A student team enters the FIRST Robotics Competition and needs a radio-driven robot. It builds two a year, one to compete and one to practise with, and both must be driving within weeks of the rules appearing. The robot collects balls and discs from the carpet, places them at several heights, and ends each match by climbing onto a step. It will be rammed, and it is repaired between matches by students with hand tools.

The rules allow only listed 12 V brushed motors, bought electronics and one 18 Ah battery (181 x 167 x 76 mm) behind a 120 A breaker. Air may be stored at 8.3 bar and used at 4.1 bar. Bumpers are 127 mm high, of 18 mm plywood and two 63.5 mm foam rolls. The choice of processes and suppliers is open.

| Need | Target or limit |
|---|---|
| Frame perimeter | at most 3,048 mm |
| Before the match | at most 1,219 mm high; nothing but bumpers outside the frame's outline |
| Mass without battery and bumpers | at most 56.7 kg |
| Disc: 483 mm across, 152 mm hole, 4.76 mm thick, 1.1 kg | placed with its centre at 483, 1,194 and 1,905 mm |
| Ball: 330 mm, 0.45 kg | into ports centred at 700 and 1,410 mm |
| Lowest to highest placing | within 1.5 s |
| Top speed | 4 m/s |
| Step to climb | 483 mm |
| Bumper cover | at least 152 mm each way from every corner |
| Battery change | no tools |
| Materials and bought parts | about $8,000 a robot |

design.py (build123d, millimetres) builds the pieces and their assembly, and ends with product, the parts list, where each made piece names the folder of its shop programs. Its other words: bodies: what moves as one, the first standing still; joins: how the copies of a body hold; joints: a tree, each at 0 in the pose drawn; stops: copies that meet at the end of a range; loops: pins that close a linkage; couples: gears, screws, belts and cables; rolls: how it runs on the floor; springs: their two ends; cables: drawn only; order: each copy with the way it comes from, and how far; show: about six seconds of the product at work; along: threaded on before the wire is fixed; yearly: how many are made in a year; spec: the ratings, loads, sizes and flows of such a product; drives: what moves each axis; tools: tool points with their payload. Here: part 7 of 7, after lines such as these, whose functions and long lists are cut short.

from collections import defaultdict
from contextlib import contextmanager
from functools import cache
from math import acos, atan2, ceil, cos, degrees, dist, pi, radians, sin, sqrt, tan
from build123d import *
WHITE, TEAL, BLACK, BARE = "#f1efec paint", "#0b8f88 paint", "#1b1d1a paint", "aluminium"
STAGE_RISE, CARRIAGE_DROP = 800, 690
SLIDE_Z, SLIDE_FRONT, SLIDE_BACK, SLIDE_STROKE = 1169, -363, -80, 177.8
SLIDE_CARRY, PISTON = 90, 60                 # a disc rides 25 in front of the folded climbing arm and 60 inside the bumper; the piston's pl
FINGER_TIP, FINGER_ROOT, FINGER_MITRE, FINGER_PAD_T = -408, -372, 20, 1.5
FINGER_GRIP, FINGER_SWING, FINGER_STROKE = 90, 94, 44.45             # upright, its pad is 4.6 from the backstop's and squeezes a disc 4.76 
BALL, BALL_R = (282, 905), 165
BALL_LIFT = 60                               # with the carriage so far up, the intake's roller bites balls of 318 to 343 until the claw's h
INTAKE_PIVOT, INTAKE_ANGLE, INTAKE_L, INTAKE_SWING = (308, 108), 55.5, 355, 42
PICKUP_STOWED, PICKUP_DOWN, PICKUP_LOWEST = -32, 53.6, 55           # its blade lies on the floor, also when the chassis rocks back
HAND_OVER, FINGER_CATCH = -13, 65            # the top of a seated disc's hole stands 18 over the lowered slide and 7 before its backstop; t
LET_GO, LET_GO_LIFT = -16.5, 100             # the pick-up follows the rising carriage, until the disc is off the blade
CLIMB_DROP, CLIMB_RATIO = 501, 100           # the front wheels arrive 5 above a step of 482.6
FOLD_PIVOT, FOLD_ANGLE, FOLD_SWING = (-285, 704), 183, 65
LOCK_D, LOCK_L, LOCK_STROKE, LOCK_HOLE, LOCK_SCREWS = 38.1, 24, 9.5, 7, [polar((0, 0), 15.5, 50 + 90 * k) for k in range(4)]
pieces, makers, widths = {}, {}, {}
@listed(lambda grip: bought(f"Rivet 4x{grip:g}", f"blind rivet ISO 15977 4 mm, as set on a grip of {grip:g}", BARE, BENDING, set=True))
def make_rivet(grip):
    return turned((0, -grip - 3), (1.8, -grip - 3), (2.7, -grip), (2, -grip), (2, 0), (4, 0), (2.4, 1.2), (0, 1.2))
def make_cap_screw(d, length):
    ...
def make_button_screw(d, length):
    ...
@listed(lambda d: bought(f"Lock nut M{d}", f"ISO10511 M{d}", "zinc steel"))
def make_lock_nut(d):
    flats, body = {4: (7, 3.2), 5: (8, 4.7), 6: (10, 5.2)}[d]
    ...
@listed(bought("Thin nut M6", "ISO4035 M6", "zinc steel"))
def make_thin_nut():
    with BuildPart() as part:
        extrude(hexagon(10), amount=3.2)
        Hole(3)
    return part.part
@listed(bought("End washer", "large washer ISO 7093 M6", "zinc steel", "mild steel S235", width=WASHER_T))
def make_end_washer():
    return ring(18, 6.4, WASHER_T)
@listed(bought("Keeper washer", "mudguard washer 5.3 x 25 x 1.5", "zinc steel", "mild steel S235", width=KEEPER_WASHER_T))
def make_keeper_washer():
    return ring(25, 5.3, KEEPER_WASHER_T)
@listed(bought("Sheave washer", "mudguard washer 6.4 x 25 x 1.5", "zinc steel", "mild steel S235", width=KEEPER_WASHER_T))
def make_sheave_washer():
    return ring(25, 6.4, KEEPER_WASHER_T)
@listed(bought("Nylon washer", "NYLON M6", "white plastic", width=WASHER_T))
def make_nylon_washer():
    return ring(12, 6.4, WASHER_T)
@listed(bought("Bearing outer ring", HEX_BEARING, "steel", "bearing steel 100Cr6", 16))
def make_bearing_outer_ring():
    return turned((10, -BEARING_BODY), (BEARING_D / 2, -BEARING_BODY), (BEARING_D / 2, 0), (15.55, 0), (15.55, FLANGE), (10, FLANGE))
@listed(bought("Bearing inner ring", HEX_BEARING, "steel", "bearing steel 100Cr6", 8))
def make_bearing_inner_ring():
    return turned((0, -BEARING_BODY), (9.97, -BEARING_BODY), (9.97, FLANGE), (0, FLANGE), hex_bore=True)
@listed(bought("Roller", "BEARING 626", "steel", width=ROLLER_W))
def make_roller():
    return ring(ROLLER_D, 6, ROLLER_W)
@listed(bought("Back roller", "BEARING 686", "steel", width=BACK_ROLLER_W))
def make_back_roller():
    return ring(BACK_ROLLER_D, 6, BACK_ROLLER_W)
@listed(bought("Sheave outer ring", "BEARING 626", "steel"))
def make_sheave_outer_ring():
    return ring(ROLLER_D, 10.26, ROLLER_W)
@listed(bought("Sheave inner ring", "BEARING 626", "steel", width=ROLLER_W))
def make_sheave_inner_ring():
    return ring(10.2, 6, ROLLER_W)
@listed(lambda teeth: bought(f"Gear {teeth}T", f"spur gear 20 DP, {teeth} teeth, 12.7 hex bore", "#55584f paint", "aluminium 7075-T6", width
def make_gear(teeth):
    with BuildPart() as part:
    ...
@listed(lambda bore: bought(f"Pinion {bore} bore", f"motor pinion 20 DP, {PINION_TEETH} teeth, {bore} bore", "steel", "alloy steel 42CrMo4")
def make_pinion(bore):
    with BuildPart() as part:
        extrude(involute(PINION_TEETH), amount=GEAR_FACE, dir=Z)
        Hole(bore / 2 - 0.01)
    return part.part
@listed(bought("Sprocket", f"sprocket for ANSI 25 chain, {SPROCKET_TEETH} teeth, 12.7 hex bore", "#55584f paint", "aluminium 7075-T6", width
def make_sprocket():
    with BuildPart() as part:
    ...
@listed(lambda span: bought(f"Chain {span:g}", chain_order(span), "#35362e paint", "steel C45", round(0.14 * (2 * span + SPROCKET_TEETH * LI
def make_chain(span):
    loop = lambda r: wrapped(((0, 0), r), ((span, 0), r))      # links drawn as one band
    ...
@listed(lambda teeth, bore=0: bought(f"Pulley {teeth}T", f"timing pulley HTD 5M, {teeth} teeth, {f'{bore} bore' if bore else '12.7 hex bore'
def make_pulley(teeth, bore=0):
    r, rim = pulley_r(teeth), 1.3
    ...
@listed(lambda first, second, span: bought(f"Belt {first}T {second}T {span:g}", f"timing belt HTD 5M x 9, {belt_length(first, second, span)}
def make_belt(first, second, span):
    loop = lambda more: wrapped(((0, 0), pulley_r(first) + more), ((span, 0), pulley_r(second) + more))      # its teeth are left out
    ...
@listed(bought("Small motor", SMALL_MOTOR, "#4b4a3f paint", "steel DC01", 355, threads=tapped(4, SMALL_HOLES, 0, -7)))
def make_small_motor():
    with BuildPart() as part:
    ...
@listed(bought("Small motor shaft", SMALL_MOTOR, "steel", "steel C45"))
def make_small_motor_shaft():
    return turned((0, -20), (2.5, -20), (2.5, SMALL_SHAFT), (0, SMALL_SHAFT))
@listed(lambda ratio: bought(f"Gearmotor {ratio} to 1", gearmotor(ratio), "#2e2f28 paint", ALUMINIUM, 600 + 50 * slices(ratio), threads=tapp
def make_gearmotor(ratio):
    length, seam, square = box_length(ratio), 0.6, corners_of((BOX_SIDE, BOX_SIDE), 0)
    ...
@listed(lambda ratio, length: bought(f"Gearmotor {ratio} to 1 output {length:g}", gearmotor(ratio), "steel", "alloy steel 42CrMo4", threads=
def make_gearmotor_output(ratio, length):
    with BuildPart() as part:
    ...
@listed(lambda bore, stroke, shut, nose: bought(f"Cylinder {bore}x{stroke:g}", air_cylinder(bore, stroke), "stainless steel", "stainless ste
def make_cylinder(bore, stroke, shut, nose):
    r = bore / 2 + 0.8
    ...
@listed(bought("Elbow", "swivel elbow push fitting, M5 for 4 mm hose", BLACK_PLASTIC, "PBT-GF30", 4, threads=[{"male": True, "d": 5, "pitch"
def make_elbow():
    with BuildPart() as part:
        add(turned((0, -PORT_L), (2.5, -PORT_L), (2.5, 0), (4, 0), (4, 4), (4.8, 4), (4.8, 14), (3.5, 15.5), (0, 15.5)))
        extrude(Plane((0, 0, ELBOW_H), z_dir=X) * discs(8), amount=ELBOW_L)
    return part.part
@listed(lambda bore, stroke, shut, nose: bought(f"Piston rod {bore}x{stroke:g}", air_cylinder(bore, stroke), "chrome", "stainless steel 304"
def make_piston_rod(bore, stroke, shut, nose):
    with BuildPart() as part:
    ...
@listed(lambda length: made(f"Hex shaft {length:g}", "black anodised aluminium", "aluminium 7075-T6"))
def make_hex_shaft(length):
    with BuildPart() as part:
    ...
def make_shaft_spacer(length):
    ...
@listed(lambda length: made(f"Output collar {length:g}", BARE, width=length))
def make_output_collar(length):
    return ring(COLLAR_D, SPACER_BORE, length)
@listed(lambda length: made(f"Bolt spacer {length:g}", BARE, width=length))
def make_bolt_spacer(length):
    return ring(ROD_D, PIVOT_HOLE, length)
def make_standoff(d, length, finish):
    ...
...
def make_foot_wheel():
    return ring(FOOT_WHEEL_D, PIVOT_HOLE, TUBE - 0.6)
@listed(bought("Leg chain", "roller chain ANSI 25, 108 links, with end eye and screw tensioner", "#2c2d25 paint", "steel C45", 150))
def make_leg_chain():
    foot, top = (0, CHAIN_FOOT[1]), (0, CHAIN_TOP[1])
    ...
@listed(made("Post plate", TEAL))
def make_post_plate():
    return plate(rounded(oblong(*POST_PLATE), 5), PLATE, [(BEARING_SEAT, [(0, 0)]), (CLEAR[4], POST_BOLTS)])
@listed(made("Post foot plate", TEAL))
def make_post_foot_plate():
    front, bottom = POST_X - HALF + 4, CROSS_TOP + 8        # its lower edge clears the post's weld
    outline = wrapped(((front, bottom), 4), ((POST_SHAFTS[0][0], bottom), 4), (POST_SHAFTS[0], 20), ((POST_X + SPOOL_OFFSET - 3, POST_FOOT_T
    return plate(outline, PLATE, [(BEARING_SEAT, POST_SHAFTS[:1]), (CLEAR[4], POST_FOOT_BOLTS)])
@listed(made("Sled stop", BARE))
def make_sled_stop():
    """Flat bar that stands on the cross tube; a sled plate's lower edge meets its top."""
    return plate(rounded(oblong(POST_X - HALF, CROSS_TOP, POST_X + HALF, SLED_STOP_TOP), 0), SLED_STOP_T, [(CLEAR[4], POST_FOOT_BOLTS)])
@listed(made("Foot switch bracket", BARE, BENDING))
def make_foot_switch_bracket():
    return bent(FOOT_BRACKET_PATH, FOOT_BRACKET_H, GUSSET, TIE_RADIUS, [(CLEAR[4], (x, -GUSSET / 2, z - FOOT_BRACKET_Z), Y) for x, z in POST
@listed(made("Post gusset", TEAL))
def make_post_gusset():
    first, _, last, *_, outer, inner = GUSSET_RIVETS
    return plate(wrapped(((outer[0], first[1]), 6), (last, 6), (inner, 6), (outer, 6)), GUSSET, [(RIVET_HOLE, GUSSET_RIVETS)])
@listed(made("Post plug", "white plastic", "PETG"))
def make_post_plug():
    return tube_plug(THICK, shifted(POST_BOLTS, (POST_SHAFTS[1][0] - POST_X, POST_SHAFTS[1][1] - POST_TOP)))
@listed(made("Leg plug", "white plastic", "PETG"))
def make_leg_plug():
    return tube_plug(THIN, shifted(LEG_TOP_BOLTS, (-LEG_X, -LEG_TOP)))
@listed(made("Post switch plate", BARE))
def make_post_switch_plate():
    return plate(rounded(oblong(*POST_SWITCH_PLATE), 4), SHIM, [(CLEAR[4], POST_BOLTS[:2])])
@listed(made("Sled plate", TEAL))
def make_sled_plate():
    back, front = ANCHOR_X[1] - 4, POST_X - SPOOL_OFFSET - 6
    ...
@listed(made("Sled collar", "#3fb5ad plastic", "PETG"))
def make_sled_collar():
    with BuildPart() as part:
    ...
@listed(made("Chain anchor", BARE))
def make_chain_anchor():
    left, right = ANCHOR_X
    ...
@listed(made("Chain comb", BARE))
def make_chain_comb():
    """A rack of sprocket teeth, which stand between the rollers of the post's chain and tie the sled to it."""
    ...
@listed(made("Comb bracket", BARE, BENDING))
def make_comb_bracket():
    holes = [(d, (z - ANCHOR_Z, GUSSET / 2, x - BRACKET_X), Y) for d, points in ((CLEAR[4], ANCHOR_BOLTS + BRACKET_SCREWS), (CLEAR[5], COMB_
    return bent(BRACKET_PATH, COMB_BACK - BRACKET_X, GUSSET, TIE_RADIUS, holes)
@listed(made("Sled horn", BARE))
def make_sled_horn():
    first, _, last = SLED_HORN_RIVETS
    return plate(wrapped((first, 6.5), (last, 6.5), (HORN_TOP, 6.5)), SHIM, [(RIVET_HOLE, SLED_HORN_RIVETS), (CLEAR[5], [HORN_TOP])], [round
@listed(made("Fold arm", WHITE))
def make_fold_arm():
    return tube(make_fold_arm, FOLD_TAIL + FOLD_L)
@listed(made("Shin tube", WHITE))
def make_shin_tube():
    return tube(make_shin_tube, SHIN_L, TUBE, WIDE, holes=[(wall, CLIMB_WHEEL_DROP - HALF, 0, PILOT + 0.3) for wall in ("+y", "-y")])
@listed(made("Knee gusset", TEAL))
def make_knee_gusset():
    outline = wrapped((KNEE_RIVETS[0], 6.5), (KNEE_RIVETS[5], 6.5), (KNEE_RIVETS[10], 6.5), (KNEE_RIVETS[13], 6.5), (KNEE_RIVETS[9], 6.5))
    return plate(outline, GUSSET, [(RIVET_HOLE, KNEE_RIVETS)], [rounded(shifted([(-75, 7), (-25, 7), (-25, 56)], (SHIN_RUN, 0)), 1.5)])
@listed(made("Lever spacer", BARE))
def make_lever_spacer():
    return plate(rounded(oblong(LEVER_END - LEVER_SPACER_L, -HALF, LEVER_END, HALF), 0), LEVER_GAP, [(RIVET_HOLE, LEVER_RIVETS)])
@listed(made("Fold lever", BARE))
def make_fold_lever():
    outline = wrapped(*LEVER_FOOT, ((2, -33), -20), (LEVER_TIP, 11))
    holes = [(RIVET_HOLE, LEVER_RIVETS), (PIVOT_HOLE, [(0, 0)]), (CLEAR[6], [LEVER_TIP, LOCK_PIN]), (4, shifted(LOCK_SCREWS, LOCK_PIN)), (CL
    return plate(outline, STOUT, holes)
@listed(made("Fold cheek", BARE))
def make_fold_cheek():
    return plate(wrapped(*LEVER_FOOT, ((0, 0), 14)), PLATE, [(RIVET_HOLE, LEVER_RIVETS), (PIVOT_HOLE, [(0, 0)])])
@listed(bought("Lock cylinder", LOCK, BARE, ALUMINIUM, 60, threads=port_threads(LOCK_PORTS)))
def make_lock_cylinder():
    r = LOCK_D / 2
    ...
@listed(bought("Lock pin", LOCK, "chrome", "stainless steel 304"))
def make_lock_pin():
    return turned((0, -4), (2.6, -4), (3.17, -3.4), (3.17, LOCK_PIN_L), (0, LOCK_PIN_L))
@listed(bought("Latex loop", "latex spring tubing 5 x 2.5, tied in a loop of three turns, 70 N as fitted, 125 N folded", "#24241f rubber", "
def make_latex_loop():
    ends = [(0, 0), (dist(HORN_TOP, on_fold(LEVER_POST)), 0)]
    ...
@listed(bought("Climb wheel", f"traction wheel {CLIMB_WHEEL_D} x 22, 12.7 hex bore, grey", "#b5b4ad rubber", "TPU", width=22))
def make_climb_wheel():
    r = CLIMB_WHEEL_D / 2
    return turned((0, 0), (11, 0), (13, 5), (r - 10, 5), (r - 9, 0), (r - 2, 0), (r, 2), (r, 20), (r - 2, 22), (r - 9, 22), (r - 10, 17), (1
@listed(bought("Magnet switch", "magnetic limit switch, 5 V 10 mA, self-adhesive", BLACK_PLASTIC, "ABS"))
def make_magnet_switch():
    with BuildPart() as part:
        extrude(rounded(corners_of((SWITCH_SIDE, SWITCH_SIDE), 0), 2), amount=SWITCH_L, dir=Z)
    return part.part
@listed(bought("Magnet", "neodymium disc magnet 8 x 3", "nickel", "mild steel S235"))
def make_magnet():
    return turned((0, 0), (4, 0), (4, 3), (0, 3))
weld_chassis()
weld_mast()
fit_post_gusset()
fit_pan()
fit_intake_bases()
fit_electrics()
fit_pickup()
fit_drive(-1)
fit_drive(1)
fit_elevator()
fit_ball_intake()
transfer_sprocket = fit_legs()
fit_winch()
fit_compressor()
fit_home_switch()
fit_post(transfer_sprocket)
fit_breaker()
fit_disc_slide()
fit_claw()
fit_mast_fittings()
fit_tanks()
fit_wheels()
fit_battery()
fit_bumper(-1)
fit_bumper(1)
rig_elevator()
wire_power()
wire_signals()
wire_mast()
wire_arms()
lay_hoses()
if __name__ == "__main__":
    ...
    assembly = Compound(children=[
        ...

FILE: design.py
        *[place * make_cable_chain_end() for place in places["Cable chain end"]],  # Cable chain end
        places["Regulator"][0] * make_regulator(),  # Regulator-1
        *[place * make_gauge() for place in places["Gauge"]],  # Gauge
        places["Vent valve"][0] * make_vent_valve(),  # Vent valve-1
        *[place * make_cap_screw(4, 10) for place in places["Cap screw M4x10"]],  # Cap screw M4x10
        *[place * make_rack_foot() for place in places["Rack foot"]],  # Rack foot
        *[place * make_cap_screw(5, 65) for place in places["Cap screw M5x65"]],  # Cap screw M5x65
        *[place * make_rack_plate() for place in places["Rack plate"]],  # Rack plate
        *[place * make_air_tank() for place in places["Air tank"]],  # Air tank
        places["Standoff 11x282"][0] * make_standoff(11.112, 282, BLACK),  # Standoff 11x282-1
        *[place * make_tank_fitting() for place in places["Tank fitting"]],  # Tank fitting
        places["Tether socket"][0] * make_tether_socket(),  # Tether socket-1
        *[place * make_shaft_spacer(5) for place in places["Shaft spacer 5"]],  # Shaft spacer 5
        *[place * make_drive_wheel() for place in places["Drive wheel"]],  # Drive wheel
        places["Battery"][0] * make_battery(),  # Battery-1
        places["Battery strap"][0] * make_battery_strap(),  # Battery strap-1
        places["Strap buckle"][0] * make_strap_buckle(),  # Strap buckle-1
        places["Plug block"][0] * make_plug_block(),  # Plug block-1
        *[place * make_battery_plug() for place in places["Battery plug"]],  # Battery plug
        *[place * make_cap_screw(4, 55) for place in places["Cap screw M4x55"]],  # Cap screw M4x55
        *[place * make_standoff(12.7, 55.55, BARE) for place in places["Standoff 13x55.55"]],  # Standoff 13x55.55
        *[place * make_side_board() for place in places["Side board"]],  # Side board
        *[place * make_bumper_corner() for place in places["Bumper corner"]],  # Bumper corner
        *[place * make_stub_board() for place in places["Stub board"]],  # Stub board
        *[place * make_board_screw(16) for place in places["Board screw 4x16"]],  # Board screw 4x16
        *[place * make_foam_roll() for place in places["Foam roll"]],  # Foam roll
        *[place * make_bumper_end_cover() for place in places["Bumper end cover"]],  # Bumper end cover
        *[place * make_bumper_cover() for place in places["Bumper cover"]],  # Bumper cover
        *[place * make_staple() for place in places["Staple"]],  # Staple
        *[place * make_stub_strip() for place in places["Stub strip"]],  # Stub strip
        *[place * make_bumper_tongue() for place in places["Bumper tongue"]],  # Bumper tongue
        *[place * make_board_screw(25) for place in places["Board screw 4x25"]],  # Board screw 4x25
        *[place * make_bumper_rail() for place in places["Bumper rail"]],  # Bumper rail
        *[place * make_corner_plate() for place in places["Corner plate"]],  # Corner plate
        *[place * make_bumper_knob() for place in places["Bumper knob"]],  # Bumper knob
        *[place * make_cap_screw(6, 10) for place in places["Cap screw M6x10"]],  # Cap screw M6x10
        *[place * make_button_screw(4, 30) for place in places["Button screw M4x30"]],  # Button screw M4x30
    ])

product = {
    "name": "FRC competition robot with elevator", "yearly": 2,

    "pieces": {name: entry for name, entry in pieces.items() if places[name]},
    "bodies": bodies, "joins": joins, "joints": joints, "couples": couples, "loops": loops, "stops": stops, "springs": springs, "drives": drives,
    "rolls": {"along": [1, 0, 0], "wheels": wheels},
    "tools": [{"on": "Finger tube-1", "at": [FINGER_ROOT, 0, SLIDE_Z], "payload_kg": 1.1}, {"on": "Near claw plate-1", "at": [BALL[0], 0, BALL[1]], "payload_kg": 0.45}],
    # 12 V: battery, 18 Ah -> plug SB50 -> main breaker, 120 A, whose button stops everything -> distribution panel, by 13 mm2 leads. Each load has its own terminal and breaker.
    #   Eight 40 A branches of 3.3 mm2 -> Talons on the pan for the four drive motors, two lift motors and climb motor; the climb wheel's Victor rides on its motor (sled bundle, folding arm).
    #   Four 30 A branches -> Talons on the pan for the pick-up's swing and roller; the Victors of the claw (mast bundle, cable chain) and the intake (near arm) ride on their motors.
    #   A 5 A branch -> aiming cameras (mast bundle, right upright).
    #   Fused outputs: 10 A -> main controller; 20 A -> voltage regulator -> radio, 1 A, and network switch, 0.3 A; 20 A -> air module -> compressor, 10 A, valve bank, 6 x 0.4 W, pressure switch.
    #   A Talon lets 100 A pass for half a second, and then its branch's current. A Victor has no limit: the controller caps its duty at 75 %, which is 100 A at stall,
    #   reads its branch's current at the panel, and holds a ball at 1.5 V, 17 A. The controller also keeps the sum under the main breaker's.
    # 5 V, 2 A, from the main controller: the home switch, the sled's top and foot switches, the disc switch and the slide's two reed switches on its inputs; driver cameras by the aiming cameras' USB. Its 12 V lamp output feeds the lamp.
    # 5 V from the Talons' data ports: axle encoders, and the encoders in the lift, climb and swing gearboxes, each by its own cable.
    # CAN pair: main controller, the nine Talons, air module, panel; it loops out to each Victor beside that one's leads.
    # Ethernet: main controller - radio - network switch - both aiming cameras and the tether socket.
    # The drivers brake by shorting their motors, also while the robot is disabled; lift and legs are lowered before the main breaker is opened.
    # Air: compressor -> four tanks in series, 8.3 bar -> regulator, 4.1 bar -> valve bank -> slide (by the 5/3 valve, which can stop it anywhere), finger, lock and two intake cylinders.
    "cables": cables,
    "order": benches[0],
    "spec": {"grams": 60200, "volts": 12},       # the mass with battery and bumper is an estimate
    # The folding arm is folded by hand before a match, and its lock holds it. The controller lowers the claw only while the ball intake is out.
    # The pick-up raises a disc while the slide is in. The slide puts the finger through its hole, the finger shuts on it, and the carriage lifts it while the roller lets it go.
    # With a disc on the head the slide goes back only to its carrying place, where a reed switch shuts the valve; without that switch or the outer one, the winch won't lower the carriage.
    "show": [
        {"move": {"roll": -200, "fold arm": FOLD_SWING, "carriage": BALL_LIFT - CARRIAGE_DROP, "pickup": PICKUP_DOWN, "pickup roller": 360, "intake roller": 540, "claw roller": 360}, "seconds": 1},
        {"move": {"roll": 0, "arm lock": LOCK_STROKE, "carriage": -CARRIAGE_DROP, "pickup": HAND_OVER}, "seconds": 0.7},
        {"move": {"disc slide": SLIDE_STROKE}, "seconds": 0.4},
        {"move": {"finger": FINGER_CATCH}, "seconds": 0.25},
        {"move": {"carriage": LET_GO_LIFT - CARRIAGE_DROP, "pickup": LET_GO, "pickup roller": 160}, "seconds": 0.3},
        {"move": {"finger": FINGER_GRIP, "carriage": 0, "disc slide": SLIDE_CARRY}, "seconds": 0.6},
        {"move": {"stage": STAGE_RISE, "disc slide": SLIDE_STROKE, "ball intake": INTAKE_SWING, "pickup": PICKUP_STOWED}, "seconds": 0.7},
        {"move": {"finger": 0, "claw roller": 0, "arm lock": 0}, "seconds": 0.3},
        {"move": {"stage": 0, "disc slide": 0, "fold arm": 0}, "seconds": 0.8},
        {"move": {"near leg": -CLIMB_DROP, "climb wheel": 360}, "seconds": 1.6},
    ],
}
